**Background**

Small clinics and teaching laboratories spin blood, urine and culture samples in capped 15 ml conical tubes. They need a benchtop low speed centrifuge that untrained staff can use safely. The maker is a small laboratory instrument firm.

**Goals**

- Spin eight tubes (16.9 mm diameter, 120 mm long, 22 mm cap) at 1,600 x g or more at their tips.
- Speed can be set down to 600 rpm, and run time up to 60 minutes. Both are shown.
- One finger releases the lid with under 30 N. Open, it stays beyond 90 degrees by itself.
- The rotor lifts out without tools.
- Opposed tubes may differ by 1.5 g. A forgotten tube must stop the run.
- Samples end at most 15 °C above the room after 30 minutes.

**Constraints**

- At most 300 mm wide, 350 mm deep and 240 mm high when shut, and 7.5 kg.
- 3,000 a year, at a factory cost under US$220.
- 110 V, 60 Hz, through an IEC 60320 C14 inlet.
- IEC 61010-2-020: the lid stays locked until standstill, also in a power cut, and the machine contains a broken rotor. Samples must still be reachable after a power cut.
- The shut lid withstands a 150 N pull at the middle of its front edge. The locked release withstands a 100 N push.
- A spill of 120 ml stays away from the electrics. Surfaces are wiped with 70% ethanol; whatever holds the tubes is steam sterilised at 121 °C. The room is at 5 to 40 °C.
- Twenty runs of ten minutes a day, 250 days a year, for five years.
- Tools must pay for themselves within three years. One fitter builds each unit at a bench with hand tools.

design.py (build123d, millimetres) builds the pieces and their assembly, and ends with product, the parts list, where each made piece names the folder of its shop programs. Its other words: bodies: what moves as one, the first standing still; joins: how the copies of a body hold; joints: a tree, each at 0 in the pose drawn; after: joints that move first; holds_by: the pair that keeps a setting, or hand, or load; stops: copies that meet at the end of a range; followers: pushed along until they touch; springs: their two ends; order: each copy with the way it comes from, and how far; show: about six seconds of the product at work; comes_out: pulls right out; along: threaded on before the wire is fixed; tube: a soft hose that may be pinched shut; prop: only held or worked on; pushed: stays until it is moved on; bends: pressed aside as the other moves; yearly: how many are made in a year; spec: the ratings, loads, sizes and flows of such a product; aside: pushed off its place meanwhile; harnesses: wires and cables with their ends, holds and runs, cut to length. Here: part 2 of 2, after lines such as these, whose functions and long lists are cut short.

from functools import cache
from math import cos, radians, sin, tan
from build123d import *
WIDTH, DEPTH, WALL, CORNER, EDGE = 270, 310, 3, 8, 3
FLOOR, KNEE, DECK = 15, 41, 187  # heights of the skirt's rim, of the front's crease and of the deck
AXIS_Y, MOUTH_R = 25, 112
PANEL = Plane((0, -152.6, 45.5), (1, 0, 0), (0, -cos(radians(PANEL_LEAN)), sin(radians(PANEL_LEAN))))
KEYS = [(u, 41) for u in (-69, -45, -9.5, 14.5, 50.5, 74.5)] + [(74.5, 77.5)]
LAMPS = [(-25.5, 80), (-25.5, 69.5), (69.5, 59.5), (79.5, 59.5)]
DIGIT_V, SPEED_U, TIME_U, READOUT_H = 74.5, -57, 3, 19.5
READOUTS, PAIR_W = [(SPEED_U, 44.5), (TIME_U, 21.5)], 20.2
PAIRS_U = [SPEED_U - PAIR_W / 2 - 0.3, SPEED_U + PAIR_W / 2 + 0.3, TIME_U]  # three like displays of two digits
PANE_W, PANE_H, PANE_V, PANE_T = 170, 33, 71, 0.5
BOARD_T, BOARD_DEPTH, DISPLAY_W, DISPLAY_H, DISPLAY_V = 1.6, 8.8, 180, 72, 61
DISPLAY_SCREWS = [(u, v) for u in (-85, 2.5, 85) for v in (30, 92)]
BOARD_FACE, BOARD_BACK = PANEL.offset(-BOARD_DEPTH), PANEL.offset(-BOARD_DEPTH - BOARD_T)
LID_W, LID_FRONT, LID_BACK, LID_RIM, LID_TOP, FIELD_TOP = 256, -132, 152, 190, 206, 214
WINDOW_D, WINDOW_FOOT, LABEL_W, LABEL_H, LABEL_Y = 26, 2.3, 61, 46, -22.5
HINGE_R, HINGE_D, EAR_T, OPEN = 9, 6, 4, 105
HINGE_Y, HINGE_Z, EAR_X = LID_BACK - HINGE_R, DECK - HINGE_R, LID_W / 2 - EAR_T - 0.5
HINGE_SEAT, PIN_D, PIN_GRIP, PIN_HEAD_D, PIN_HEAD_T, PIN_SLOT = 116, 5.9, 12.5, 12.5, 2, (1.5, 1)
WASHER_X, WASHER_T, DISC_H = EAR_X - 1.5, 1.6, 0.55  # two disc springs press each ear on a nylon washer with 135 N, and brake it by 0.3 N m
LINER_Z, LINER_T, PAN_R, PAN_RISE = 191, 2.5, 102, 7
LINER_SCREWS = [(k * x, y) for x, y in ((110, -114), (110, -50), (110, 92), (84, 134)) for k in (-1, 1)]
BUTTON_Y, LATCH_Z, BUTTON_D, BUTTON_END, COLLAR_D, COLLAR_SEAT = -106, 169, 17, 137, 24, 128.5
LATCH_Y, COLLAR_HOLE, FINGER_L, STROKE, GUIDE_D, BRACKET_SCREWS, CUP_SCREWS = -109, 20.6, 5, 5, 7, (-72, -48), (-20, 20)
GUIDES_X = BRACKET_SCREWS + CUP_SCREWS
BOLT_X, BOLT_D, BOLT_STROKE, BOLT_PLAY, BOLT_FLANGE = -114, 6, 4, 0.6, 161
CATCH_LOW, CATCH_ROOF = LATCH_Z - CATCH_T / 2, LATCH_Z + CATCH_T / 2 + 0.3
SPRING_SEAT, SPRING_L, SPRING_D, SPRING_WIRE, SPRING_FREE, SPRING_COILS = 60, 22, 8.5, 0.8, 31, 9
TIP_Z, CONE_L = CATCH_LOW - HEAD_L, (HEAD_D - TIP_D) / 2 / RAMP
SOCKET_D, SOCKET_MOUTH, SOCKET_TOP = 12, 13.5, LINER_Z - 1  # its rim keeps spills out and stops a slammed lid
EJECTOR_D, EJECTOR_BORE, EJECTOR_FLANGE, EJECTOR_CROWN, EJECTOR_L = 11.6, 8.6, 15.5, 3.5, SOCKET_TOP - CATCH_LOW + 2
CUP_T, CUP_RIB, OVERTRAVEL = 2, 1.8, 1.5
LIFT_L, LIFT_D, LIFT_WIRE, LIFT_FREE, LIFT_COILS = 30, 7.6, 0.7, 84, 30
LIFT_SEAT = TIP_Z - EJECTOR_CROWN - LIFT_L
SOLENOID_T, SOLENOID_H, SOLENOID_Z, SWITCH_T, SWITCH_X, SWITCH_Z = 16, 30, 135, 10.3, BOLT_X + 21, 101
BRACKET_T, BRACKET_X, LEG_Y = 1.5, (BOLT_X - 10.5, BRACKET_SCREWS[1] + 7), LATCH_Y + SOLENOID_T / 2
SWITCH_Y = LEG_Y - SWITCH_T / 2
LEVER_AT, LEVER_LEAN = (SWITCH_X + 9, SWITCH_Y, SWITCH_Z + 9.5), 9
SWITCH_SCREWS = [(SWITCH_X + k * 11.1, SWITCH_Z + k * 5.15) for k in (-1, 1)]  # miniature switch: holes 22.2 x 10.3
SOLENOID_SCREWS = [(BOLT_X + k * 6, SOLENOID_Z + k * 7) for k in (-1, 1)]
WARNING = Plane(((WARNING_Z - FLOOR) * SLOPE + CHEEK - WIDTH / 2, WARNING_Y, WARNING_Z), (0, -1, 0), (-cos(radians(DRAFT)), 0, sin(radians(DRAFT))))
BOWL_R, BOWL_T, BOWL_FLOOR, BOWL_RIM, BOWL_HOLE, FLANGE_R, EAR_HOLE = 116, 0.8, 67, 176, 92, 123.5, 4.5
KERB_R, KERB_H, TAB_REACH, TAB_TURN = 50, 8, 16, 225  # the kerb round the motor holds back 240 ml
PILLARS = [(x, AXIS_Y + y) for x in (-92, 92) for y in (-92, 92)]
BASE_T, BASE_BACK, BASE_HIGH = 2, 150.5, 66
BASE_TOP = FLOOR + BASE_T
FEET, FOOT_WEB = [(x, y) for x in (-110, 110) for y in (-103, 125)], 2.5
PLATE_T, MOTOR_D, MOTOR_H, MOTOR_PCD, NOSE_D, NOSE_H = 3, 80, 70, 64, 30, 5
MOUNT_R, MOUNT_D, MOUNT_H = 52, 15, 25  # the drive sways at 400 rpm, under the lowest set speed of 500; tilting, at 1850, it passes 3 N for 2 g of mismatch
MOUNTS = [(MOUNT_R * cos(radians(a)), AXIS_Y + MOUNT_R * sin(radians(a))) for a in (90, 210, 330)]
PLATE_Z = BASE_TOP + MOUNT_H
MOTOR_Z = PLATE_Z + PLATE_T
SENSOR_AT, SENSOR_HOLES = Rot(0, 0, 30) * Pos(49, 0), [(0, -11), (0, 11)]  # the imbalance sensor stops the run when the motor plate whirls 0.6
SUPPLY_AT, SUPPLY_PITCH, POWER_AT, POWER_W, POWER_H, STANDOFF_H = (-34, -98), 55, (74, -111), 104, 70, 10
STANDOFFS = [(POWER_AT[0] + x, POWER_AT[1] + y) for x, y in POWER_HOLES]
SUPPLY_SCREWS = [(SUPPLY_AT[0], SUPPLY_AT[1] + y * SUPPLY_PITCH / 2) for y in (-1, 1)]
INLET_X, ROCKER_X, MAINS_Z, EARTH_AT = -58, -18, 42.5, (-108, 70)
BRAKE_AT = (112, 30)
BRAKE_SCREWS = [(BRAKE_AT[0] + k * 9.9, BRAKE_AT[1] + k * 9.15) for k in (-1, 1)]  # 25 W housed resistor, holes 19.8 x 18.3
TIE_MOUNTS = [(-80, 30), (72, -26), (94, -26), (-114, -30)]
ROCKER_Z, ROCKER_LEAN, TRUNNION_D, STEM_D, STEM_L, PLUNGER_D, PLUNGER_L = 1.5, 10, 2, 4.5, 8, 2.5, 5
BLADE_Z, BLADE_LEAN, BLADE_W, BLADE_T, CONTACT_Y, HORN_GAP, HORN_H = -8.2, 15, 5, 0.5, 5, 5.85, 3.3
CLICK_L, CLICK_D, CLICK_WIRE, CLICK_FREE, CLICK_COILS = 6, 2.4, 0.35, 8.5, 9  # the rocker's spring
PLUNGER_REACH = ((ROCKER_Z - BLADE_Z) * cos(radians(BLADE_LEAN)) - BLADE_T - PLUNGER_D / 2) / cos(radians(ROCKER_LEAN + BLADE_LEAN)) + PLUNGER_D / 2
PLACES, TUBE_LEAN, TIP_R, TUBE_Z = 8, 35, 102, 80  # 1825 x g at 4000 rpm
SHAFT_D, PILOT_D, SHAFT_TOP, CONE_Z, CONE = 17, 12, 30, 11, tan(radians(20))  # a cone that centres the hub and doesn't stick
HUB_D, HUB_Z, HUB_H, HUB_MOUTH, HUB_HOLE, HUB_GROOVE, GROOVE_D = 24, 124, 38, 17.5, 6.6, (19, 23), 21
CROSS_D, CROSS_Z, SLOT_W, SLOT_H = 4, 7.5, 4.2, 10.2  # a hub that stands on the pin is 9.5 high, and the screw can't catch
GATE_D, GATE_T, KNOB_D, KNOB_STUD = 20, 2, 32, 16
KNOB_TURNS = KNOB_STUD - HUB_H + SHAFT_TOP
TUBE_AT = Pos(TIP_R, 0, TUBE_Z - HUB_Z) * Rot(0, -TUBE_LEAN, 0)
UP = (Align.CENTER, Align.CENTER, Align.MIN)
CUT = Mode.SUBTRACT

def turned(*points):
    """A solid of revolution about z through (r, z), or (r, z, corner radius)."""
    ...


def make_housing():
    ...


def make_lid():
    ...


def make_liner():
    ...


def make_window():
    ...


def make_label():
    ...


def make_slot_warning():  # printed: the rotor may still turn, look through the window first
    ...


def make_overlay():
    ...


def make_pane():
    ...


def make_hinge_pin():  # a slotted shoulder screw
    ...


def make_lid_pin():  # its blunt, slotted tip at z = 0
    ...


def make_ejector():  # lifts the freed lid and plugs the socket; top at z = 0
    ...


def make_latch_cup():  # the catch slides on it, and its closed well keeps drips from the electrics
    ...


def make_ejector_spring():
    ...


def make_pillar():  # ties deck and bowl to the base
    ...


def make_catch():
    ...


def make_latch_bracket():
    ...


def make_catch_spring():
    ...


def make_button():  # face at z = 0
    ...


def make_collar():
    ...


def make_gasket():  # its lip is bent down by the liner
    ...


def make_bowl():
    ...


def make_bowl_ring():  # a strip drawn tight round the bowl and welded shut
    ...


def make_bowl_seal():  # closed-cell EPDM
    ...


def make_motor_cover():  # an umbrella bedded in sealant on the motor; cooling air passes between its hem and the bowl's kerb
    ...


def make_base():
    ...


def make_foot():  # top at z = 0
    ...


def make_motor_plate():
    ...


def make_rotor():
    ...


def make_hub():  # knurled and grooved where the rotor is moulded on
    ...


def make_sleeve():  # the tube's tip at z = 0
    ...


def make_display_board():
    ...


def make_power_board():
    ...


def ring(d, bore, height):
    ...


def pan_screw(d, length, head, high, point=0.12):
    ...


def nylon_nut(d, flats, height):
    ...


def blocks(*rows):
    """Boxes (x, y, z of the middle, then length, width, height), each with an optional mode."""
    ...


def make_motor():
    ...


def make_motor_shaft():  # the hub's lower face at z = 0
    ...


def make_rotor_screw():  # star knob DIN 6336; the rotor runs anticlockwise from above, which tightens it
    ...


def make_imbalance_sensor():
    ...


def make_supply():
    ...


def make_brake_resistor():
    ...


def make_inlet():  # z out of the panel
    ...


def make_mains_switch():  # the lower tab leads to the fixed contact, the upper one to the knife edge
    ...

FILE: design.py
def make_mains_rocker():  # its pivot at the origin
    with BuildPart() as rocker:
        add(blocks((0, 0, 0.5, 10.3, 15, 5)))
        Cylinder(TRUNNION_D / 2, 12.4, rotation=(0, 90, 0))
        with Locations((0, 0, -STEM_L)):
            Cylinder(STEM_D / 2, STEM_L, align=UP)
            Cylinder(PLUNGER_D / 2 + 0.03, STEM_L - PLUNGER_REACH + PLUNGER_L + CLICK_L, align=UP, mode=CUT)
    return rocker.part


def make_rocker_plunger():  # its round tip at z = 0
    with BuildPart() as plunger, Locations((0, 0, PLUNGER_D / 2)):
        Sphere(PLUNGER_D / 2)
        Cylinder(PLUNGER_D / 2, PLUNGER_L - PLUNGER_D / 2, align=UP)
    return plunger.part


def make_rocker_spring():
    return ring(CLICK_D, CLICK_D - 2 * CLICK_WIRE, CLICK_L)


def make_contact_blade():  # the rocker's stem swings between its horns, and forces it over even if the contact sticks
    with BuildPart() as blade:
        Box(BLADE_W, 2 * CONTACT_Y + 2, BLADE_T, align=UP)
        with GridLocations(0, HORN_GAP + BLADE_T, 1, 2):
            Box(2, BLADE_T, HORN_H, align=UP)
        with GridLocations(BLADE_W, 0, 2, 1):
            Box(1.4, 1.2, BLADE_T, align=UP, mode=CUT)
    return blade.part


def make_lid_switch():
    with BuildPart() as switch:
        add(blocks((*LEVER_AT, 4, 7, 4), (*LEVER_AT, 5, 4.4, 3, CUT), (SWITCH_X, SWITCH_Y, SWITCH_Z, 27.8, SWITCH_T, 16),
                   *[(SWITCH_X + x, SWITCH_Y, SWITCH_Z - 11, 0.5, 4.8, 7) for x in (-5, 5)]))
        with Locations([(x, SWITCH_Y, z) for x, z in SWITCH_SCREWS]):
            Cylinder(1.6, 12, rotation=(90, 0, 0), mode=CUT)
    return switch.part


def make_solenoid():
    with BuildPart() as solenoid:
        with Locations((BOLT_X, LATCH_Y, SOLENOID_Z)):
            Box(20, SOLENOID_T, SOLENOID_H)
            Hole(BOLT_D / 2 + 0.05)
        with Locations([(x, LEG_Y, z) for x, z in SOLENOID_SCREWS]):
            Cylinder(1.5, 11, rotation=(90, 0, 0), mode=CUT)
    return solenoid.part


def make_solenoid_plunger():  # as its spring holds it, with the coil off
    r, top, tail = BOLT_D / 2, CATCH_LOW + BOLT_STROKE - 1, SOLENOID_Z - SOLENOID_H / 2
    return turned((0, tail - 4), (4, tail - 4, 1), (4, tail), (r, tail), (r, BOLT_FLANGE - 1.5), (7, BOLT_FLANGE - 1.5), (7, BOLT_FLANGE), (r, BOLT_FLANGE), (r, top, 0.3), (0, top))


def readout():
    """A seven-segment display of two 0.4 inch digits."""
    with BuildPart() as display:
        Box(PAIR_W, 16, 7.5, align=UP)
        with BuildSketch(Plane.XY.offset(7.5)), GridLocations(10.16, 0, 2, 1):
            with Locations([(0.65 * k, 4.7 * k) for k in (-1, 0, 1)]):
                Rectangle(3.6, 0.9)
            with Locations([(x + 0.33 * k, 2.35 * k) for x in (-2.5, 2.5) for k in (-1, 1)]):
                Rectangle(0.9, 3.7, rotation=-8)
            with Locations((3.6, -4.7)):
                Circle(0.5)
        extrude(amount=-0.8, mode=CUT)
    return display.part


def make_tube():  # tube 15, with its cap
    return turned((0, 0), (2, 0), (8.45, 22), (8.45, 109), (11, 109), (11, 120, 1), (0, 120))


def flipped(x, y, z):
    return Pos(x, y, z) * Rot(180, 0, 0)


def sideways(x, y, z, way=1):
    return Pos(x, y, z) * Rot(0, 90 * way, 0)


def rearward(x, y, z, way=1):
    return Pos(x, y, z) * Rot(-90 * way, 0, 0)


INLET_TABS = [(-8, -8), (8, -8), (0, 8)]  # live after the fuse, neutral, earth
INLET, ROCKER = (Plane((x, BASE_BACK, MAINS_Z), (-1, 0, 0), (0, 1, 0)).location for x in (INLET_X, ROCKER_X))
ROCKER_AT, BLADE_AT = ROCKER * Pos(0, 0, ROCKER_Z) * Rot(ROCKER_LEAN, 0, 0), ROCKER * Pos(0, 0, BLADE_Z) * Rot(-BLADE_LEAN, 0, 0)
CLICK_AT = ROCKER_AT * Pos(0, 0, PLUNGER_L - PLUNGER_REACH)
SPINDLE, SENSOR = Pos(0, AXIS_Y, HUB_Z), Pos(0, AXIS_Y, MOTOR_Z) * SENSOR_AT
EARTH_TAB = Location(PILLARS[0], TAB_TURN)
SEATS = [SPINDLE * Rot(0, 0, 360 / PLACES * k) * TUBE_AT for k in range(PLACES)]

if __name__ == "__main__":
    m4, m3, m3_mid, m3_long = pan_screw(4, 10, 8, 3.1), *(pan_screw(3, length, 5.6, 2.4) for length in (5, 10, 18))
    tapping, insert, lock_nut = pan_screw(2.9, 9.5, 5.5, 2.4, 0.8), ring(5, 4, -8), nylon_nut(4, 7, 5)
    pillar, foot, sleeve, tube, hinge_pin = make_pillar(), make_foot(), make_sleeve(), make_tube(), make_hinge_pin()
    standoff, lamp = ring(4.2, 3, STANDOFF_H), turned((0, 0), (1.9, 0), (1.9, 3.2), (1.5, 3.2), (1.5, 7.5, 1.4), (0, 7.5))
    isolator = turned((0, -10), (2, -10), (2, 0), (MOUNT_D / 2, 0), (MOUNT_D / 2, MOUNT_H), (2, MOUNT_H), (2, MOUNT_H + 10), (0, MOUNT_H + 10))
    key_switch, key_stem = blocks((0, 0, 1.8, 6, 6, 3.6)) - Pos(0, 0, 1.7) * Cylinder(1.8, 3, align=UP), turned((0, 2), (1.75, 2), (1.5, 9.5), (0, 9.5))
    disc_spring = turned((3.1, 0), (3.3, 0), (6.25, DISC_H - 0.35), (6.25, DISC_H), (6.05, DISC_H), (3.1, 0.35))  # as fitted
    tie_mount = blocks((0, 0, 0.75, 19, 19, 1.5), (0, 0, 3, 6, 8, 3), (0, 0, 2.3, 8, 4.5, 1.6, CUT))
    assembly = Compound(children=[
        Location() * make_housing(),  # Housing-1
        Location() * make_base(),  # Base-1
        *[Pos(*p, FLOOR) * foot for p in FEET],  # Foot
        *[flipped(*p, FLOOR - FOOT_WEB) * ring(9, 4.3, 0.8) for p in FEET],  # Foot washer
        *[flipped(*p, FLOOR - FOOT_WEB - 0.8) * pan_screw(4, 12, 8, 3.1) for p in FEET],  # Foot screw
        *[Pos(*p, BASE_TOP) * lock_nut for p in FEET],  # Foot nut
        *[Pos(*p, BASE_TOP) * pillar for p in PILLARS],  # Pillar
        *[flipped(*p, FLOOR) * m4 for p in PILLARS],  # Base screw
        *[flipped(*p, BOWL_RIM) * insert for p in PILLARS],  # Insert
        Pos(0, AXIS_Y) * make_bowl(),  # Bowl-1
        Pos(0, AXIS_Y, BOWL_FLOOR) * make_bowl_ring(),  # Bowl ring-1
        Pos(0, AXIS_Y, BOWL_RIM) * make_bowl_seal(),  # Bowl seal-1
        Pos(0, AXIS_Y, DECK) * make_gasket(),  # Gasket-1
        Pos(0, AXIS_Y) * make_motor_cover(),  # Motor cover-1
        Location() * make_lid(),  # Lid-1
        Location() * make_liner(),  # Liner-1
        *[flipped(*p, LINER_Z) * tapping for p in LINER_SCREWS],  # Liner screw
        Pos(0, AXIS_Y, FIELD_TOP - WALL) * make_window(),  # Window-1
        Pos(0, LABEL_Y, FIELD_TOP) * make_label(),  # Label-1
        WARNING.location * make_slot_warning(),  # Slot warning-1
        flipped(0, LATCH_Y, LINER_Z + LINER_T) * insert,  # Insert-5
        Pos(0, LATCH_Y, TIP_Z) * make_lid_pin(),  # Lid pin-1
        *[sideways(k * (HINGE_SEAT + PIN_GRIP), HINGE_Y, HINGE_Z, -k) * hinge_pin for k in (1, -1)],  # Hinge pin
        *[sideways(k * HINGE_SEAT, HINGE_Y, HINGE_Z, k) * insert for k in (1, -1)],  # Hinge insert
        *[sideways(k * WASHER_X, HINGE_Y, HINGE_Z, k) * ring(12, 6.4, WASHER_T) for k in (1, -1)],  # Friction washer
        *[sideways(k * (HINGE_SEAT + PIN_GRIP - DISC_H), HINGE_Y, HINGE_Z, k * way) * disc_spring for k in (1, -1) for way in (-1, 1)],  # Disc spring
        Pos(0, LATCH_Y, CATCH_LOW) * make_catch(),  # Catch-1
        sideways(SPRING_SEAT, LATCH_Y, LATCH_Z) * make_catch_spring(),  # Catch spring-1
        sideways(BUTTON_END, BUTTON_Y, LATCH_Z) * Rot(0, 0, 90) * make_button(),  # Button-1
        sideways(COLLAR_SEAT, BUTTON_Y, LATCH_Z) * Rot(0, 0, 90) * make_collar(),  # Collar-1
        Pos(0, LATCH_Y) * make_latch_cup(),  # Latch cup-1
        Pos(0, LATCH_Y, TIP_Z) * make_ejector(),  # Ejector-1
        Pos(0, LATCH_Y, LIFT_SEAT) * make_ejector_spring(),  # Ejector spring-1
        Location() * make_latch_bracket(),  # Latch bracket-1
        *[flipped(x, LATCH_Y, CATCH_LOW - (CUP_T if x in CUP_SCREWS else BRACKET_T)) * tapping for x in GUIDES_X],  # Latch screw
        Location() * make_lid_switch(),  # Lid switch-1
        Pos(LEVER_AT) * Rot(0, LEVER_LEAN, 0) * blocks((-17, 0, 0, 36, 4.3, 0.5)),  # Lid switch lever-1
        *[rearward(x, LEG_Y - SWITCH_T, z, -1) * m3_long for x, z in SWITCH_SCREWS],  # Switch screw
        *[rearward(x, LEG_Y + BRACKET_T, z) * nylon_nut(3, 5.5, 4) for x, z in SWITCH_SCREWS],  # Switch nut
        Location() * make_solenoid(),  # Solenoid-1
        Pos(BOLT_X, LATCH_Y) * make_solenoid_plunger(),  # Solenoid plunger-1
        *[rearward(x, LEG_Y + BRACKET_T, z) * m3 for x, z in SOLENOID_SCREWS],  # Solenoid screw
        PANEL.location * make_overlay(),  # Overlay-1
        PANEL.offset(-PANE_T).location * make_pane(),  # Pane-1
        BOARD_BACK.location * make_display_board(),  # Display board-1
        *[BOARD_BACK * flipped(*p, 0) * tapping for p in DISPLAY_SCREWS],  # Panel screw
        *[BOARD_FACE * Pos(u, DIGIT_V) * readout() for u in PAIRS_U[:2]],  # Speed display
        BOARD_FACE * Pos(TIME_U, DIGIT_V) * readout(),  # Time display-1
        *[BOARD_FACE * Pos(p) * lamp for p in LAMPS],  # Lamp
        *[BOARD_FACE * Pos(p) * key_switch for p in KEYS],  # Key switch
        *[BOARD_FACE * Pos(p) * key_stem for p in KEYS],  # Key stem
        *[Pos(*p, BASE_TOP) * isolator for p in MOUNTS],  # Isolator
        *[flipped(*p, FLOOR) * lock_nut for p in MOUNTS],  # Isolator nut
        *[Pos(*p, MOTOR_Z + lug) * lock_nut for p, lug in zip(MOUNTS, (0, 1, 0))],  # Plate nut
        Pos(0, AXIS_Y, PLATE_Z) * make_motor_plate(),  # Motor plate-1
        Pos(0, AXIS_Y, MOTOR_Z) * make_motor(),  # Motor-1
        *[flipped(0, AXIS_Y, PLATE_Z) * p * m4 for p in PolarLocations(MOTOR_PCD / 2, 4, 45)],  # Motor screw, thread lock
        SENSOR * make_imbalance_sensor(),  # Imbalance sensor-1
        *[SENSOR * Pos(*p, 2) * m3_mid for p in SENSOR_HOLES],  # Sensor screw
        *[SENSOR * flipped(*p, -PLATE_T) * nylon_nut(3, 5.5, 4) for p in SENSOR_HOLES],  # Sensor nut
        SPINDLE * make_motor_shaft(),  # Motor shaft-1
        sideways(-11, AXIS_Y, HUB_Z + CROSS_Z) * turned((0, 0), (CROSS_D / 2, 0, 0.4), (CROSS_D / 2, 22, 0.4), (0, 22)),  # Cross pin-1
        SPINDLE * make_hub(),  # Hub-1
        SPINDLE * Rot(0, 0, 180 / PLACES) * make_rotor(),  # Rotor-1
        Pos(0, AXIS_Y, HUB_Z + HUB_H) * make_rotor_screw(),  # Rotor screw-1
        *[seat * sleeve for seat in SEATS],  # Sleeve
        *[seat * tube for seat in SEATS],  # Tube
        Pos(*SUPPLY_AT, BASE_TOP) * make_supply(),  # Power supply-1
        *[flipped(*p, FLOOR) * m3 for p in SUPPLY_SCREWS],  # Supply screw
        *[Pos(*p, FLOOR) * standoff for p in STANDOFFS],  # Standoff
        Pos(*POWER_AT, FLOOR + STANDOFF_H) * make_power_board(),  # Power board-1
        *[Pos(*p, FLOOR + STANDOFF_H + BOARD_T) * m3 for p in STANDOFFS],  # Board screw
        Pos(0, 0, BASE_TOP) * make_brake_resistor(),  # Brake resistor-1
        *[Pos(*p, BASE_TOP + 2) * m3_mid for p in BRAKE_SCREWS],  # Resistor screw
        *[flipped(*p, FLOOR) * nylon_nut(3, 5.5, 4) for p in BRAKE_SCREWS],  # Resistor nut
        INLET * make_inlet(),  # Mains inlet-1
        ROCKER * make_mains_switch(),  # Mains switch-1
        ROCKER_AT * make_mains_rocker(),  # Mains rocker-1
        CLICK_AT * make_rocker_spring(),  # Rocker spring-1
        ROCKER_AT * Pos(0, 0, -PLUNGER_REACH) * make_rocker_plunger(),  # Rocker plunger-1
        BLADE_AT * make_contact_blade(),  # Contact blade-1
        Pos(*EARTH_AT, FLOOR) * turned((0, 0), (2, 0), (2, 15.5), (1.5, 16), (0, 16)),  # Earth stud-1
        *[Pos(*EARTH_AT, BASE_TOP + z) * lock_nut for z in (1, 8)],  # Earth nut
        *[Pos(*p, BASE_TOP) * tie_mount for p in TIE_MOUNTS],  # Tie mount
    ])


def each(name, count, first=1):
    return [f"{name}-{k}" for k in range(first, count + 1)]


def made(name, material, finish, **more):
    return {name: {"folder": name.lower().replace(" ", "_"), "material": material, "finish": finish, **more}}


def thread(male, d, start, end):
    return {"male": male, "d": d, "pitch": {3: 0.5, 4: 0.7, 6: 1}[d], "from": start, "to": end}


def tab(copy, place, *at):
    return {"on": copy, "by": "spade 4.8", "at": (place * Pos(at)).position, "out": FRONT}


def terminals(first, count):
    """Screw terminals of the supply, from the left: L, N, earth, minus, plus."""
    at = (SUPPLY_AT[0] + 9.5 * (first + count / 2) - 38, SUPPLY_AT[1] + 42, BASE_TOP + 14)
    return {"on": "Power supply-1", "by": "fork", "at": at, "out": BEHIND, "row": ABOVE, "pins": {str(k + 1): Vector(at) + (9.5 * (k - (count - 1) / 2), 0) for k in range(count)}}


def earth_ring(level, out):
    return {"on": "Earth stud-1", "by": "ring M4", "at": (*EARTH_AT, BASE_TOP + level), "out": out, "row": ABOVE}


def socket(ref):
    return {"board": "Power board-1", "ref": ref}


def put(copies, way, travel=30):
    return {"put": [copies] if isinstance(copies, str) else copies, "from": way, "travel": travel}


WHITE, ABOVE, BELOW, RIGHT, LEFT, BEHIND, FRONT = "#e9e9f2 plastic", (0, 0, 1), (0, 0, -1), (1, 0, 0), (-1, 0, 0), (0, 1, 0), (0, -1, 0)
MOTOR = "brushless DC centrifuge motor 24 V 60 W 4000 rpm with Hall sensors"
MICROSWITCH = "miniature microswitch, normally closed, hinge lever, 0.6 N, opens after 1.5 of 5 mm"
MAINS_SWITCH = f"snap-in rocker switch 250 V 6 A, operating force 5 N, with compression spring {CLICK_WIRE} x {CLICK_D}, free length {CLICK_FREE} mm, {CLICK_COILS} active coils, 2 N/mm"
SOLENOID = "push-pull solenoid 24 V 6 W, 25% duty, 3 N at its 4 mm stroke, return spring 1 N"
TACT = "tactile switch 6 x 6 x 9.5, 1.6 N"
PANEL_PARTS = [*each("Speed display", 2), "Time display-1", *each("Lamp", 4), *each("Key switch", 7)]
LID_GRIP, ROTOR_GRIP, KNOB_GRIP = (0, LID_FRONT + 6, LID_TOP), (HUB_D / 2 + 3, AXIS_Y, HUB_Z + HUB_H - 3), (0, AXIS_Y + KNOB_D / 2, HUB_Z + HUB_H + 15)
UNLATCHED = {"lock": BOLT_STROKE, "release": STROKE}
OPENED, UNSCREWED, LIFT = {**UNLATCHED, "lid": OPEN}, KNOB_TURNS * 360, SOCKET_TOP - TIP_Z
HINGE_DRAG = [*each("Disc spring", 4), *[["Lid-1", copy] for copy in each("Friction washer", 2)]]
TUBE_WAYS = [Plane(seat).z_dir for seat in SEATS]

product = {
    "name": "Benchtop low speed centrifuge, 8 x 15 ml",
    "yearly": 3000,
    "pieces": {
        **made("Housing", "ABS V0", WHITE), **made("Lid", "ABS", WHITE), **made("Liner", "ABS", WHITE),
        **made("Window", "PC", "clear"), **made("Pane", "PC", "clear"),
        **made("Slot warning", "PET", "#f2c21a plastic"), **made("Label", "PET", "#55565c plastic"), **made("Overlay", "PET", "#1470bd plastic", flexible=True),
        **made("Base", "galvanised steel DX51D", "zinc steel"), **made("Motor plate", "galvanised steel DX51D", "zinc steel"),
        **made("Latch bracket", "galvanised steel DX51D", "zinc steel"), **made("Catch", "stainless steel 304", "stainless steel"),
        **made("Catch spring", "stainless spring steel 301", "stainless steel"), **made("Bowl", "stainless steel 304", "stainless steel"),
        **made("Bowl ring", "stainless steel 304", "stainless steel"),
        **made("Pillar", "free-cutting steel 11SMnPb30", "zinc steel"), **made("Lid pin", "free-cutting steel 11SMnPb30", "nickel"),
        **made("Hinge pin", "stainless steel 303", "stainless steel"), **made("Ejector spring", "stainless spring steel 301", "stainless steel"),
        **made("Ejector", "acetal (POM)", "white plastic"), **made("Latch cup", "acetal (POM)", "white plastic"),
        **made("Button", "ABS", "#26262b plastic"), **made("Collar", "acetal (POM)", "black plastic"), **made("Bowl seal", "foam", "black rubber"),
        **made("Gasket", "rubber EPDM", "black rubber"), **made("Motor cover", "rubber EPDM", "black rubber"), **made("Foot", "rubber NR", "black rubber"),
        **made("Rotor", "PA6-GF30", "black plastic"), **made("Hub", "aluminium 6061-T6", "aluminium"), **made("Sleeve", "PP medical", "black plastic"),
        **made("Display board", "FR4", "black plastic"), **made("Power board", "FR4", "green plastic"),
        **{name: {"bought": "ISO7045 M4x10"} for name in ("Base screw", "Motor screw, thread lock")},
        "Foot screw": {"bought": "ISO7045 M4x12"}, "Foot washer": {"bought": "ISO7089 M4"}, "Friction washer": {"bought": "NYLON M6"},
        "Disc spring": {"bought": "disc spring DIN 2093 C 12.5 x 6.2 x 0.35, 0.8 high when free", "finish": "stainless steel", "grams": 0.25},
        **{f"{name} nut": {"bought": "ISO10511 M4"} for name in ("Foot", "Isolator", "Plate", "Earth")},
        **{f"{name} nut": {"bought": "ISO10511 M3"} for name in ("Switch", "Resistor", "Sensor")},
        **{f"{name} screw": {"bought": "ISO7045 M3x5"} for name in ("Solenoid", "Supply", "Board")},
        **{f"{name} screw": {"bought": "TAPPING 2.9x9.5"} for name in ("Liner", "Latch", "Panel")},
        "Switch screw": {"bought": "ISO7045 M3x18"}, "Resistor screw": {"bought": "ISO7045 M3x10"}, "Sensor screw": {"bought": "ISO7045 M3x10"},
        "Rotor screw": {"bought": "star knob DIN 6336, 32 mm, with stainless stud M6 x 16", "finish": "black plastic", "grams": 16, "threads": [thread(True, 6, (0, 0, 0), (0, 0, -KNOB_STUD))]},
        "Insert": {"bought": "INSERT M4x8"}, "Hinge insert": {"bought": "INSERT M4x8"},
        "Cross pin": {"bought": "ISO2338 4x22"}, "Standoff": {"bought": "STANDOFF M3x10"}, "Earth stud": {"bought": "STUD M4x16"},
        "Motor": {"bought": MOTOR, "finish": "aluminium", "grams": 1380,
                  "threads": [thread(False, 4, p.position, p.position + (0, 0, 10)) for p in PolarLocations(MOTOR_PCD / 2, 4, 45)]},
        "Motor shaft": {"bought": MOTOR, "finish": "steel", "material": "steel", "grams": 165, "threads": [thread(False, 6, (0, 0, SHAFT_TOP), (0, 0, SHAFT_TOP - 12))]},
        "Isolator": {"bought": "anti-vibration mount 15 x 25, butyl 40 Shore A, 14 N/mm axial, 2 N/mm shear, two studs M4 x 10", "finish": "black rubber", "grams": 11,
                     "threads": [thread(True, 4, (0, 0, 0), (0, 0, -10)), thread(True, 4, (0, 0, MOUNT_H), (0, 0, MOUNT_H + 10))]},
        "Power supply": {"bought": "enclosed switching power supply, 100-240 V AC to 24 V 75 W", "finish": "aluminium", "grams": 250,
                         "threads": [thread(False, 3, (0, k * SUPPLY_PITCH / 2, 0), (0, k * SUPPLY_PITCH / 2, 4)) for k in (-1, 1)]},
        "Imbalance sensor": {"bought": "potted analogue accelerometer, 16 g range, 5 V, with leads", "finish": "black plastic", "grams": 5},
        "Brake resistor": {"bought": "aluminium-housed wirewound resistor 47 ohm 25 W", "finish": "aluminium", "grams": 14},
        "Mains inlet": {"bought": "snap-in IEC 60320 C14 inlet with drawer and fuse 5 x 20, T3.15 A 250 V", "finish": "black plastic", "grams": 16},
        "Mains switch": {"bought": MAINS_SWITCH, "finish": "black plastic", "grams": 4}, "Mains rocker": {"bought": MAINS_SWITCH, "finish": "black plastic", "grams": 1},
        "Rocker plunger": {"bought": MAINS_SWITCH, "finish": "white plastic", "grams": 0.03}, "Contact blade": {"bought": MAINS_SWITCH, "finish": "brass", "grams": 0.3},
        "Rocker spring": {"bought": MAINS_SWITCH, "material": "spring steel", "finish": "steel", "grams": 0.05},
        "Lid switch": {"bought": MICROSWITCH, "finish": "black plastic", "grams": 6}, "Lid switch lever": {"bought": MICROSWITCH, "finish": "stainless steel", "grams": 0.6},
        "Solenoid": {"bought": SOLENOID, "finish": "zinc steel", "grams": 36,
                     "threads": [thread(False, 3, (x, LEG_Y, z), (x, LEG_Y - 5.5, z)) for x, z in SOLENOID_SCREWS]},
        "Solenoid plunger": {"bought": SOLENOID, "finish": "steel", "grams": 10},
        **{f"{name} display": {"bought": "red LED display, 2 digits of 0.4 inch", "finish": "#77727c plastic", "grams": 3} for name in ("Speed", "Time")},
        "Lamp": {"bought": "3 mm LED on a spacer", "finish": "#6d7a66 plastic", "grams": 0.2},
        "Key switch": {"bought": TACT, "finish": "black plastic", "grams": 0.2}, "Key stem": {"bought": TACT, "finish": "black plastic", "grams": 0.1},
        "Tie mount": {"bought": "adhesive cable tie mount 19 x 19", "finish": "white plastic", "grams": 1},
        "Tube": {"bought": "conical tube 15 ml with cap, filled", "material": "PP", "finish": "#dfe8ee plastic", "grams": 24, "prop": True},
    },
    "bodies": {
        "frame": ["Housing-1", "Base-1"],  # motor and plate sway on the isolators, and the keys flex
        "lid": ["Lid-1", "Liner-1", "Window-1", "Label-1", "Insert-5", "Lid pin-1", *each("Liner screw", len(LINER_SCREWS))], "ejector": ["Ejector-1"],
        "catch": ["Catch-1", "Button-1"], "bolt": ["Solenoid plunger-1"], "lever": ["Lid switch lever-1"], "rocker": ["Mains rocker-1"],  # the button sits loose on the tongue, kept by the collar
        "plunger": ["Rocker plunger-1"], "blade": ["Contact blade-1"],
        "shaft": ["Motor shaft-1", "Cross pin-1"], "screw": ["Rotor screw-1"], "tube": ["Tube-1"],
        "rotor": ["Rotor-1", "Hub-1", *each("Sleeve", PLACES), *each("Tube", PLACES, 2)],
        **{f"stem {k}": [f"Key stem-{k}"] for k in range(1, 8)},
    },
    "joins": [
        *[[copy, "Housing-1", "press"] for copy in each("Insert", 4) + each("Hinge insert", 2)], ["Insert-5", "Lid-1", "press"],  # knurled and heat-set
        *[[copy, "Base-1", "press"] for copy in [*each("Standoff", 4), "Earth stud-1"]], *[[copy, "Base-1", "glue"] for copy in each("Tie mount", 4)],  # standoffs and stud are self-clinching
        ["Mains inlet-1", "Base-1", "snap"], ["Mains switch-1", "Base-1", "snap"], ["Collar-1", "Housing-1", "snap"],
        ["Lid pin-1", "Insert-5", "glue"], *[[f"Hinge pin-{k}", f"Hinge insert-{k}", "glue"] for k in (1, 2)],  # a weak cyanoacrylate thread lock, which ABS bears
        ["Bowl ring-1", "Bowl-1", "press"], ["Slot warning-1", "Housing-1", "glue"],
        ["Label-1", "Lid-1", "glue"], ["Window-1", "Liner-1", "glue"], ["Overlay-1", "Housing-1", "glue"], ["Pane-1", "Overlay-1", "glue"],
        ["Gasket-1", "Housing-1", "glue"], ["Bowl seal-1", "Bowl-1", "glue"], ["Motor cover-1", "Motor-1", "glue"],
        ["Cross pin-1", "Motor shaft-1", "press"], ["Rotor-1", "Hub-1", "overmould"],
        *[[copy, "Display board-1", "solder"] for copy in PANEL_PARTS],
        *[[copy, "Rotor-1", "rests"] for copy in each("Sleeve", PLACES)], *[[f"Tube-{k}", f"Sleeve-{k}", "rests"] for k in range(2, PLACES + 1)],
    ],
    "joints": [
        {"name": "lock", "type": "slide", "on": "frame", "moves": "bolt", "at": (BOLT_X, LATCH_Y, SOLENOID_Z), "axis": BELOW, "range": [0, BOLT_STROKE]},  # drawn back for 10 s, at standstill only
        {"name": "release", "type": "slide", "on": "frame", "moves": "catch", "at": (GUIDES_X[-1], LATCH_Y, LATCH_Z), "axis": LEFT, "range": [0, STROKE], "after": {"lock": BOLT_STROKE}},
        {"name": "lid", "type": "hinge", "on": "frame", "moves": "lid", "at": (0, HINGE_Y, HINGE_Z), "axis": LEFT, "range": [0, OPEN], "after": UNLATCHED,
         "holds_by": ["Catch-1", "Lid pin-1"]},  # open, the hinges' friction holds it
        {"name": "ejector", "type": "slide", "on": "frame", "moves": "ejector", "at": (0, LATCH_Y, TIP_Z - EJECTOR_L), "axis": ABOVE, "range": [-OVERTRAVEL, LIFT]},
        {"name": "lid switch", "type": "hinge", "on": "frame", "moves": "lever", "at": LEVER_AT, "axis": BEHIND, "range": [-LEVER_LEAN, 0.5]},
        {"name": "power", "type": "hinge", "on": "frame", "moves": "rocker", "at": ROCKER_AT.position, "axis": RIGHT, "range": [0, 2 * ROCKER_LEAN],
         "holds_by": ["Rocker plunger-1", "Contact blade-1"]},
        {"name": "plunger", "type": "slide", "on": "rocker", "moves": "plunger", "at": CLICK_AT.position, "axis": -Plane(ROCKER_AT).z_dir, "range": [-1, 0.2]},
        {"name": "contact", "type": "hinge", "on": "frame", "moves": "blade", "at": BLADE_AT.position, "axis": LEFT, "range": [0, 2 * BLADE_LEAN]},
        {"name": "motor", "type": "hinge", "on": "frame", "moves": "shaft", "at": (0, AXIS_Y, MOTOR_Z + MOTOR_H), "axis": ABOVE},
        {"name": "rotor screw", "type": "screw", "on": "shaft", "moves": "screw", "at": (0, AXIS_Y, HUB_Z + HUB_H), "axis": ABOVE, "pitch": 1, "range": [0, UNSCREWED],
         "comes_out": True, "after": OPENED},
        {"name": "rotor", "type": "slide", "on": "shaft", "moves": "rotor", "at": (0, AXIS_Y, HUB_Z), "axis": ABOVE, "range": [0, 100], "comes_out": True, "holds_by": "hand",
         "after": {**OPENED, "rotor screw": UNSCREWED}},
        {"name": "tube", "type": "slide", "on": "rotor", "moves": "tube", "at": SEATS[0].position, "axis": TUBE_WAYS[0], "range": [0, 100], "comes_out": True, "holds_by": "hand",
         "after": OPENED},
        *[{"name": f"key {k}", "type": "slide", "on": "frame", "moves": f"stem {k}", "at": BOARD_FACE.from_local_coords((*p, 3)), "axis": -PANEL.z_dir, "range": [0, 0.3]}
          for k, p in enumerate(KEYS, 1)],
    ],
    "stops": [{"joint": "release", "at": 0, "between": ["Catch-1", "Housing-1"]}, {"joint": "release", "at": STROKE, "between": ["Catch-1", "Housing-1"]},
              {"joint": "lid", "at": OPEN, "between": ["Lid-1", "Housing-1"]},
              *[{"joint": joint, "at": at, "between": [copy, "Mains switch-1"]}
                for joint, copy, lean in (("power", "Mains rocker-1", ROCKER_LEAN), ("contact", "Contact blade-1", BLADE_LEAN)) for at in (0, 2 * lean)]],
    "followers": [{"joint": "ejector", "between": ["Ejector-1", "Lid pin-1"], "toward": 1}, {"joint": "lid switch", "between": ["Lid switch lever-1", "Solenoid plunger-1"], "toward": 1},
                  {"joint": "contact", "between": ["Contact blade-1", "Mains rocker-1"], "pushed": True},
                  {"joint": "plunger", "between": ["Rocker plunger-1", "Contact blade-1"], "toward": 1}],
    "bends": [["Gasket-1", "Liner-1"]],
    "springs": [{"copy": "Catch spring-1", "from": ["frame", (SPRING_SEAT, LATCH_Y, LATCH_Z)], "to": ["catch", (SPRING_SEAT + SPRING_L, LATCH_Y, LATCH_Z)]},
                {"copy": "Ejector spring-1", "from": ["frame", (0, LATCH_Y, LIFT_SEAT)], "to": ["ejector", (0, LATCH_Y, LIFT_SEAT + LIFT_L)]},
                {"copy": "Rocker spring-1", "from": ["rocker", (CLICK_AT * Pos(0, 0, CLICK_L)).position], "to": ["plunger", CLICK_AT.position]}],
    "harnesses": [  # Bonding, Panel and Latch have service loops: they are plugged and tied while the case lies on its face before the base
        {"name": "Fuse link", "after": "@drive",
         "ends": {"fuse": tab("Mains inlet-1", INLET, *INLET_TABS[0], -26), "switch": tab("Mains switch-1", ROCKER, 0, -4, -19)},
         "runs": [["fuse", 60, (-36, 98, 36), "switch"]], "wires": [["L", "fuse.1", "switch.1", "AWG18 brown", 1.4]]},
        {"name": "Earth", "after": "@drive",
         "ends": {"inlet": tab("Mains inlet-1", INLET, *INLET_TABS[2], -26), "stud": earth_ring(0, BEHIND)},
         "runs": [["inlet", 95, (-80, 98, 42), (-104, 98, 24), "stud"]], "wires": [["PE", "inlet.1", "stud.1", "AWG18 green-yellow"]]},
        {"name": "Bonding", "after": "Earth nut-1",
         "ends": {"stud": earth_ring(7, FRONT), "motor": {"on": "Isolator-2", "by": "ring M4", "at": (*MOUNTS[1], MOTOR_Z), "out": LEFT, "row": ABOVE},
                  "bowl": {**tab("Bowl-1", EARTH_TAB, 0, -TAB_REACH, BOWL_RIM - BOWL_T / 2), "out": -Plane(EARTH_TAB).y_dir}},
         "holds": {"fork": {"at": (EARTH_AT[0], 30, 28), "along": FRONT}, "mount": {"tie": "Tie mount-4", "at": (*TIE_MOUNTS[3], BASE_TOP + 5.8), "along": FRONT},
                   "tie": {"tie": "Pillar-1", "at": (PILLARS[0][0], PILLARS[0][1] - 5.5, 56), "along": ABOVE}},
         "runs": [["stud", 30, "fork", 85, (-98, -2, 44), "motor"],
                  ["fork", 62, "mount", 240, (-120, -100, 32), (-108, -135, 32), (-96, -105, 32), "tie", 150, (-106, -72, 88), (-116, -48, 130), "bowl"]],
         "wires": [["PE", "stud.1", f"{end}.1", "AWG18 green-yellow"] for end in ("motor", "bowl")]},
        {"name": "Mains", "after": "Earth nut-1",
         "ends": {"switch": tab("Mains switch-1", ROCKER, 0, 4, -19), "inlet": tab("Mains inlet-1", INLET, *INLET_TABS[1], -26),
                  "stud": earth_ring(6, RIGHT), "supply": terminals(0, 3)},
         "holds": {"tie": {"tie": "Tie mount-1", "at": (*TIE_MOUNTS[0], BASE_TOP + 7.2), "along": FRONT}},
         "runs": [["switch", 125, (-30, 100, 50), (-70, 60, 30), "tie", 85, "supply"], ["inlet", 90, "tie"], ["stud", 50, "tie"]],
         "wires": [["L1", "switch.1", "supply.1", "AWG18 brown", 1.4], ["N", "inlet.1", "supply.2", "AWG18 blue", 1.4], ["PE", "stud.1", "supply.3", "AWG18 green-yellow"]]},
        {"name": "24 V", "after": "@drive", "ends": {"supply": terminals(3, 2), "board": socket("J1")},
         "runs": [["supply", 120, (-15, -32, 38), (25, -55, 56), "board"]],
         "wires": [["GND", "supply.1", "board.1", "AWG20 black", 3], ["+24V", "supply.2", "board.2", "AWG20 red", 3]]},

        {"name": "Motor", "after": "@drive",
         "ends": {"motor": {"on": "Motor-1", "by": "lead", "at": (MOTOR_D / 2, AXIS_Y, MOTOR_Z + 5), "out": RIGHT}, "board": socket("J2")},
         "holds": {"tie": {"tie": "Tie mount-2", "at": (*TIE_MOUNTS[1], BASE_TOP + 6.8), "along": FRONT}},
         "runs": [["motor", 90, (72, 10, 38), "tie", 80, (65, -68, 55), "board"]],
         "wires": [[net, f"motor.{k}", f"board.{k}", f"AWG20 {colour}", 2.6] for k, net, colour in ((1, "U", "yellow"), (2, "V", "green"), (3, "W", "blue"))]},
        {"name": "Hall", "after": "@drive",
         "ends": {"motor": {"on": "Motor-1", "by": "lead", "at": (MOTOR_D / 2, AXIS_Y, MOTOR_Z + 12), "out": RIGHT}, "board": socket("J3"),
                  "sensor": {"on": "Imbalance sensor-1", "by": "lead", "at": (SENSOR * Pos(6, 0, 4)).position, "out": Plane(SENSOR).x_dir}},
         "holds": {"tie": {"tie": "Tie mount-3", "at": (*TIE_MOUNTS[2], BASE_TOP + 7), "along": FRONT}},
         "runs": [["motor", 108, (90, 10, 44), "tie", 80, (80, -66, 48), "board"], ["sensor", 125, (92, 45, 36), "tie"]],
         "wires": [*[[net, f"motor.{k}", f"board.{k}", f"AWG26 {colour}", 0.03]
                     for k, net, colour in ((1, "+5V", "red"), (2, "GND", "black"), (3, "HA", "yellow"), (4, "HB", "green"), (5, "HC", "blue"))],
                   *[[net, f"sensor.{k}", f"board.{k + 5}", f"AWG26 {colour}", 0.01] for k, net, colour in ((1, "+5V", "red"), (2, "GND", "black"), (3, "SENSOR", "white"))]]},
        {"name": "Brake", "after": "@drive",
         "ends": {"board": socket("J7"), **{end: {"on": "Brake resistor-1", "by": "solder", "at": (BRAKE_AT[0], BRAKE_AT[1] + y, BASE_TOP + 8.5), "out": ABOVE}
                                            for end, y in (("near", -23), ("far", 23))}},
         "holds": {"fork": {"at": (BRAKE_AT[0], -25, 46), "along": BEHIND}},
         "runs": [["board", 72, "fork", 45, "near"], ["fork", 95, "far"]],
         "wires": [["+24V", "board.1", "near.1", "AWG24 red", 0.55], ["DUMP", "board.2", "far.1", "AWG24 orange", 0.55]]},
        {"name": "Panel", "after": "@drive", "ends": {"board": socket("J4"), "panel": {"board": "Display board-1", "ref": "J1"}},
         "runs": [{"via": ["board", 270, (70, -128, 66), (116, -112, 80), (100, -92, 108), (55, -98, 92), "panel"], "cover": "ties"}],
         "wires": [[net, f"board.{k}", f"panel.{k}", f"AWG26 {colour}", 0.2]
                   for k, net, colour in ((1, "+5V", "red"), (2, "GND", "black"), (3, "DIO", "white"), (4, "CLK", "yellow"), (5, "STB", "green"), (6, "GND", "black"))]},
        {"name": "Latch", "after": "@drive",
         "ends": {"board": socket("J5"), "coil": {"on": "Solenoid-1", "by": "lead", "at": (BOLT_X, LATCH_Y - SOLENOID_T / 2, SOLENOID_Z - 10), "out": FRONT},
                  "switch": {"on": "Lid switch-1", "by": "spade 4.8", "at": (SWITCH_X, SWITCH_Y, SWITCH_Z - 14.5), "out": BELOW, "row": RIGHT, "pitch": 10}},
         "holds": {"tie": {"tie": "Pillar-1", "at": (PILLARS[0][0], PILLARS[0][1] - 6.2, 80), "along": ABOVE}},
         "runs": [{"via": ["board", 330, (40, -128, 56), (-30, -122, 56), (-60, -85, 100), "tie"], "cover": "ties"}, ["tie", 140, (-116, -90, 60), (-116, -128, 90), "coil"], ["tie", 70, "switch"]],
         "wires": [["+24V", "board.1", "coil.1", "AWG24 red", 0.25], ["COIL", "board.2", "coil.2", "AWG24 blue", 0.25],
                   ["LOCKED", "board.3", "switch.1", "AWG24 white", 0.02], ["+24V", "board.4", "switch.2", "AWG24 red", 0.02]]},
    ],
    "order": [
        {"put": ["Base-1"]}, put([*each("Standoff", 4), "Earth stud-1"], BELOW), put(each("Foot", 4), BELOW), put(each("Foot washer", 4), BELOW),
        put(each("Foot screw", 4), BELOW), put(each("Foot nut", 4), ABOVE),
        put(["Power supply-1", "Power board-1", *each("Tie mount", 4)], ABOVE), put(each("Supply screw", 2), BELOW), put(each("Board screw", 4), ABOVE),
        put("Brake resistor-1", ABOVE), put(each("Resistor screw", 2), ABOVE), put(each("Resistor nut", 2), BELOW),
        put(["Mains inlet-1", "Mains switch-1", "Mains rocker-1", "Rocker spring-1", "Rocker plunger-1", "Contact blade-1"], BEHIND, 40),
        put(each("Isolator", 3), ABOVE), put(each("Isolator nut", 3), BELOW),
        {"group": "drive", "steps": [{"put": ["Motor-1", "Motor shaft-1"]}, put("Cross pin-1", RIGHT), put("Motor plate-1", BELOW), put(each("Motor screw, thread lock", 4), BELOW),
                                     put("Imbalance sensor-1", ABOVE), put(each("Sensor screw", 2), ABOVE), put(each("Sensor nut", 2), BELOW)]},
        put("@drive", ABOVE, 60), put("Earth nut-1", ABOVE), put(["Earth nut-2", *each("Plate nut", 3)], ABOVE),
        {"group": "liner", "steps": [{"put": ["Liner-1"]}, put("Window-1", ABOVE)]},
        {"group": "lid", "steps": [{"put": ["Lid-1"]}, put("Insert-5", BELOW), put("@liner", BELOW, 45),
                                   put([*each("Liner screw", len(LINER_SCREWS)), "Lid pin-1"], BELOW), put("Label-1", ABOVE)]},
        {"group": "panel", "steps": [{"put": ["Display board-1"]}, put([*PANEL_PARTS, *each("Key stem", 7)], PANEL.z_dir)]},
        {"group": "lock", "steps": [{"put": ["Latch bracket-1"]}, put(["Solenoid-1", "Solenoid plunger-1"], BELOW, 90), put(each("Solenoid screw", 2), BEHIND),
                                    put(["Lid switch-1", "Lid switch lever-1"], FRONT), put(each("Switch screw", 2), FRONT), put(each("Switch nut", 2), BEHIND)]},
        {"group": "slide", "steps": [{"put": ["Catch-1"]}, {"put": ["Catch spring-1"], "path": [(STROKE + 1 - SPRING_L, 0, 0), (0, 0, -20)]}]},
        {"group": "cup", "steps": [{"put": ["Latch cup-1"]}, put("Ejector spring-1", ABOVE, 45), put("Ejector-1", ABOVE, 35)]},
        {"group": "bowl", "steps": [{"put": ["Bowl-1"]}, put("Bowl ring-1", BELOW, 120), put("Bowl seal-1", ABOVE)]},  # the bowl comes with its ring
        {"group": "case", "steps": [
            {"put": ["Housing-1"]}, put(each("Insert", 4), BELOW), put("@panel", -PANEL.z_dir, 20), put(each("Panel screw", 6), -PANEL.z_dir, 20),
            put("Pane-1", PANEL.z_dir), put("Overlay-1", PANEL.z_dir), put("@bowl", BELOW, 180), put(each("Pillar", 4), BELOW, 180),
            put("@slide", BELOW, 170), put("@cup", BELOW, 170), put("@lock", BELOW, 170), put(each("Latch screw", 4), BELOW),
            put("Button-1", RIGHT), put(["Collar-1", "Hinge insert-1"], RIGHT), put(["Hinge insert-2", "Slot warning-1"], LEFT), put("Gasket-1", ABOVE)]},
        put("@case", ABOVE, 180), put(each("Base screw", 4), BELOW),
        put("Motor cover-1", ABOVE, 160),
        {"group": "rotor", "steps": [{"put": ["Hub-1"]}, put("Rotor-1", ABOVE)]}, put("@rotor", ABOVE, 130), put("Rotor screw-1", ABOVE, 60),  # the rotor is moulded on its hub
        *[put(f"{name}-{k}", way, 110) for name in ("Sleeve", "Tube") for k, way in enumerate(TUBE_WAYS, 1)],  # the user loads the tubes
        put("Friction washer-1", RIGHT), put("Friction washer-2", LEFT),
        {**put("@lid", ABOVE, 50), "aside": {"Catch-1": (-STROKE, 0, 0), "Button-1": (-STROKE, 0, 0), "Solenoid plunger-1": (0, 0, -BOLT_STROKE),
                                           "Lid switch lever-1": (-1, 0, -BOLT_STROKE)}},  # the lever swings down
        *[put(copy, RIGHT) for copy in [*each("Disc spring", 2), "Hinge pin-1"]], *[put(copy, LEFT) for copy in [*each("Disc spring", 4, 3), "Hinge pin-2"]],
    ],
    "show": [{"move": {"power": 2 * ROCKER_LEAN}, "seconds": 0.3}, {"move": {"lock": BOLT_STROKE}, "seconds": 0.1}, {"move": {"release": STROKE}, "seconds": 0.3}, {"move": {"lid": OPEN}, "seconds": 1},
             {"move": {"tube": 100}, "seconds": 0.6}, {"move": {"tube": 0}, "seconds": 0.6},
             {"move": {"motor": 360}, "seconds": 1}, {"move": {"lid": 0}, "seconds": 1}, {"move": {"release": 0}, "seconds": 0.2}, {"light": True, "seconds": 0.2},
             {"move": {"key 7": 0.3}, "seconds": 0.1}, {"move": {"key 7": 0, "lock": 0}, "seconds": 0.2}, {"move": {"motor": 2520}, "seconds": 1.3, "steady": True}],
    "spec": {
        "size": [DEPTH, WIDTH, 220], "grams": 7100, "volts": 110, "watts": 80, "rpm": 4000, "rcf": 1800,
        "mates": [["Sleeve-1", "tube 15 hole"]], "wetted": ["Sleeve-1"], "meets": ["water", "ethanol", "autoclave"], "range_c": [5, 40],  # the sleeves are autoclaved, the rotor is wiped
        "loads": [{"on": "Button-1", "newtons": 100, "way": LEFT, "at": (BUTTON_END, BUTTON_Y, LATCH_Z)}, {"joint": "motor", "newton_metres": 0.4},
                  {"on": "Lid-1", "newtons": 150, "way": ABOVE, "at": LID_GRIP}, {"on": "Lid-1", "newtons": 30, "way": ABOVE, "at": (8 - LID_W / 2, *LID_GRIP[1:])}],
        "acts": [
            {"act": "lid latch", "joint": "release", "from": 0, "to": STROKE, "grip": "Button-1", "at": (BUTTON_END, BUTTON_Y, LATCH_Z), "hold": "Housing-1",
             "by": ["Catch spring-1", ["Catch-1", "Lid pin-1"]], "curve": [[0, 0], [0.2, 19], [2.5, 22], [2.8, 12], [STROKE, 14]], "source": "worked"},
            {"act": "raise the lid", "joint": "lid", "from": 0, "to": OPEN, "grip": "Lid-1", "at": LID_GRIP, "hold": "Housing-1",
             "by": ["Ejector spring-1", *HINGE_DRAG], "curve": [[0, -8], [5.5, -2], [6, 4.7], [40, 3.8], [80, 2.2], [OPEN, 1.2]], "source": "worked"},
            {"act": "lower the rotor on its shaft", "joint": "rotor", "from": 100, "to": 0, "grip": "Rotor-1", "at": ROTOR_GRIP, "hold": "Housing-1",
             "by": [["Hub-1", "Motor shaft-1"]], "curve": [[100, -5.7], [0, -5.7]], "source": "worked"},
            {"act": "rotor fix", "joint": "rotor screw", "from": UNSCREWED, "to": 0, "grip": "Rotor screw-1", "at": KNOB_GRIP, "hold": "Rotor-1",
             "by": [["Rotor screw-1", "Hub-1"]], "curve": [[UNSCREWED, 20], [30, 30], [0, 2000]], "source": "worked"},
            {"act": "tube from hole", "joint": "tube", "from": 0, "to": 100, "grip": "Tube-1", "at": (SEATS[0] * Pos(11, 0, 115)).position, "hold": "Rotor-1",
             "by": [["Tube-1", "Sleeve-1"]], "curve": [[0, 0.25], [100, 0.2]], "source": "worked"},
            {"act": "shut the lid", "joint": "lid", "from": OPEN, "to": 0, "grip": "Lid-1", "at": LID_GRIP, "hold": "Housing-1",
             "by": [["Gasket-1", "Liner-1"], ["Lid pin-1", "Catch-1"], "Catch spring-1", "Ejector spring-1", *HINGE_DRAG],
             "curve": [[OPEN, 3.2], [80, 2.2], [6, -0.3], [5.5, 11], [1.2, 15], [0.6, 27], [0.3, 16], [0, 23]], "source": "worked"},
            {"act": "switch on", "joint": "power", "from": 0, "to": 2 * ROCKER_LEAN, "grip": "Mains rocker-1", "at": (ROCKER_X, BASE_BACK + 5.5, MAINS_Z + 5.5), "hold": "Housing-1",
             "by": ["Rocker spring-1", ["Rocker plunger-1", "Contact blade-1"]], "curve": [[0, 0], [0.3, 4.9], [6.3, 4.1], [12.7, -0.8], [2 * ROCKER_LEAN, -1.5]], "source": "worked"},
            {"act": "key press", "joint": "key 7", "from": 0, "to": 0.3, "grip": "Key stem-7", "at": BOARD_FACE.from_local_coords((*KEYS[6], 9.5)), "hold": "Housing-1",
             "by": ["the snap dome of a bought switch, under the overlay's film"], "curve": [[0, 1.2], [0.18, 3.6], [0.25, 3.1], [0.3, 4]], "source": "worked"},
        ],
    },
}
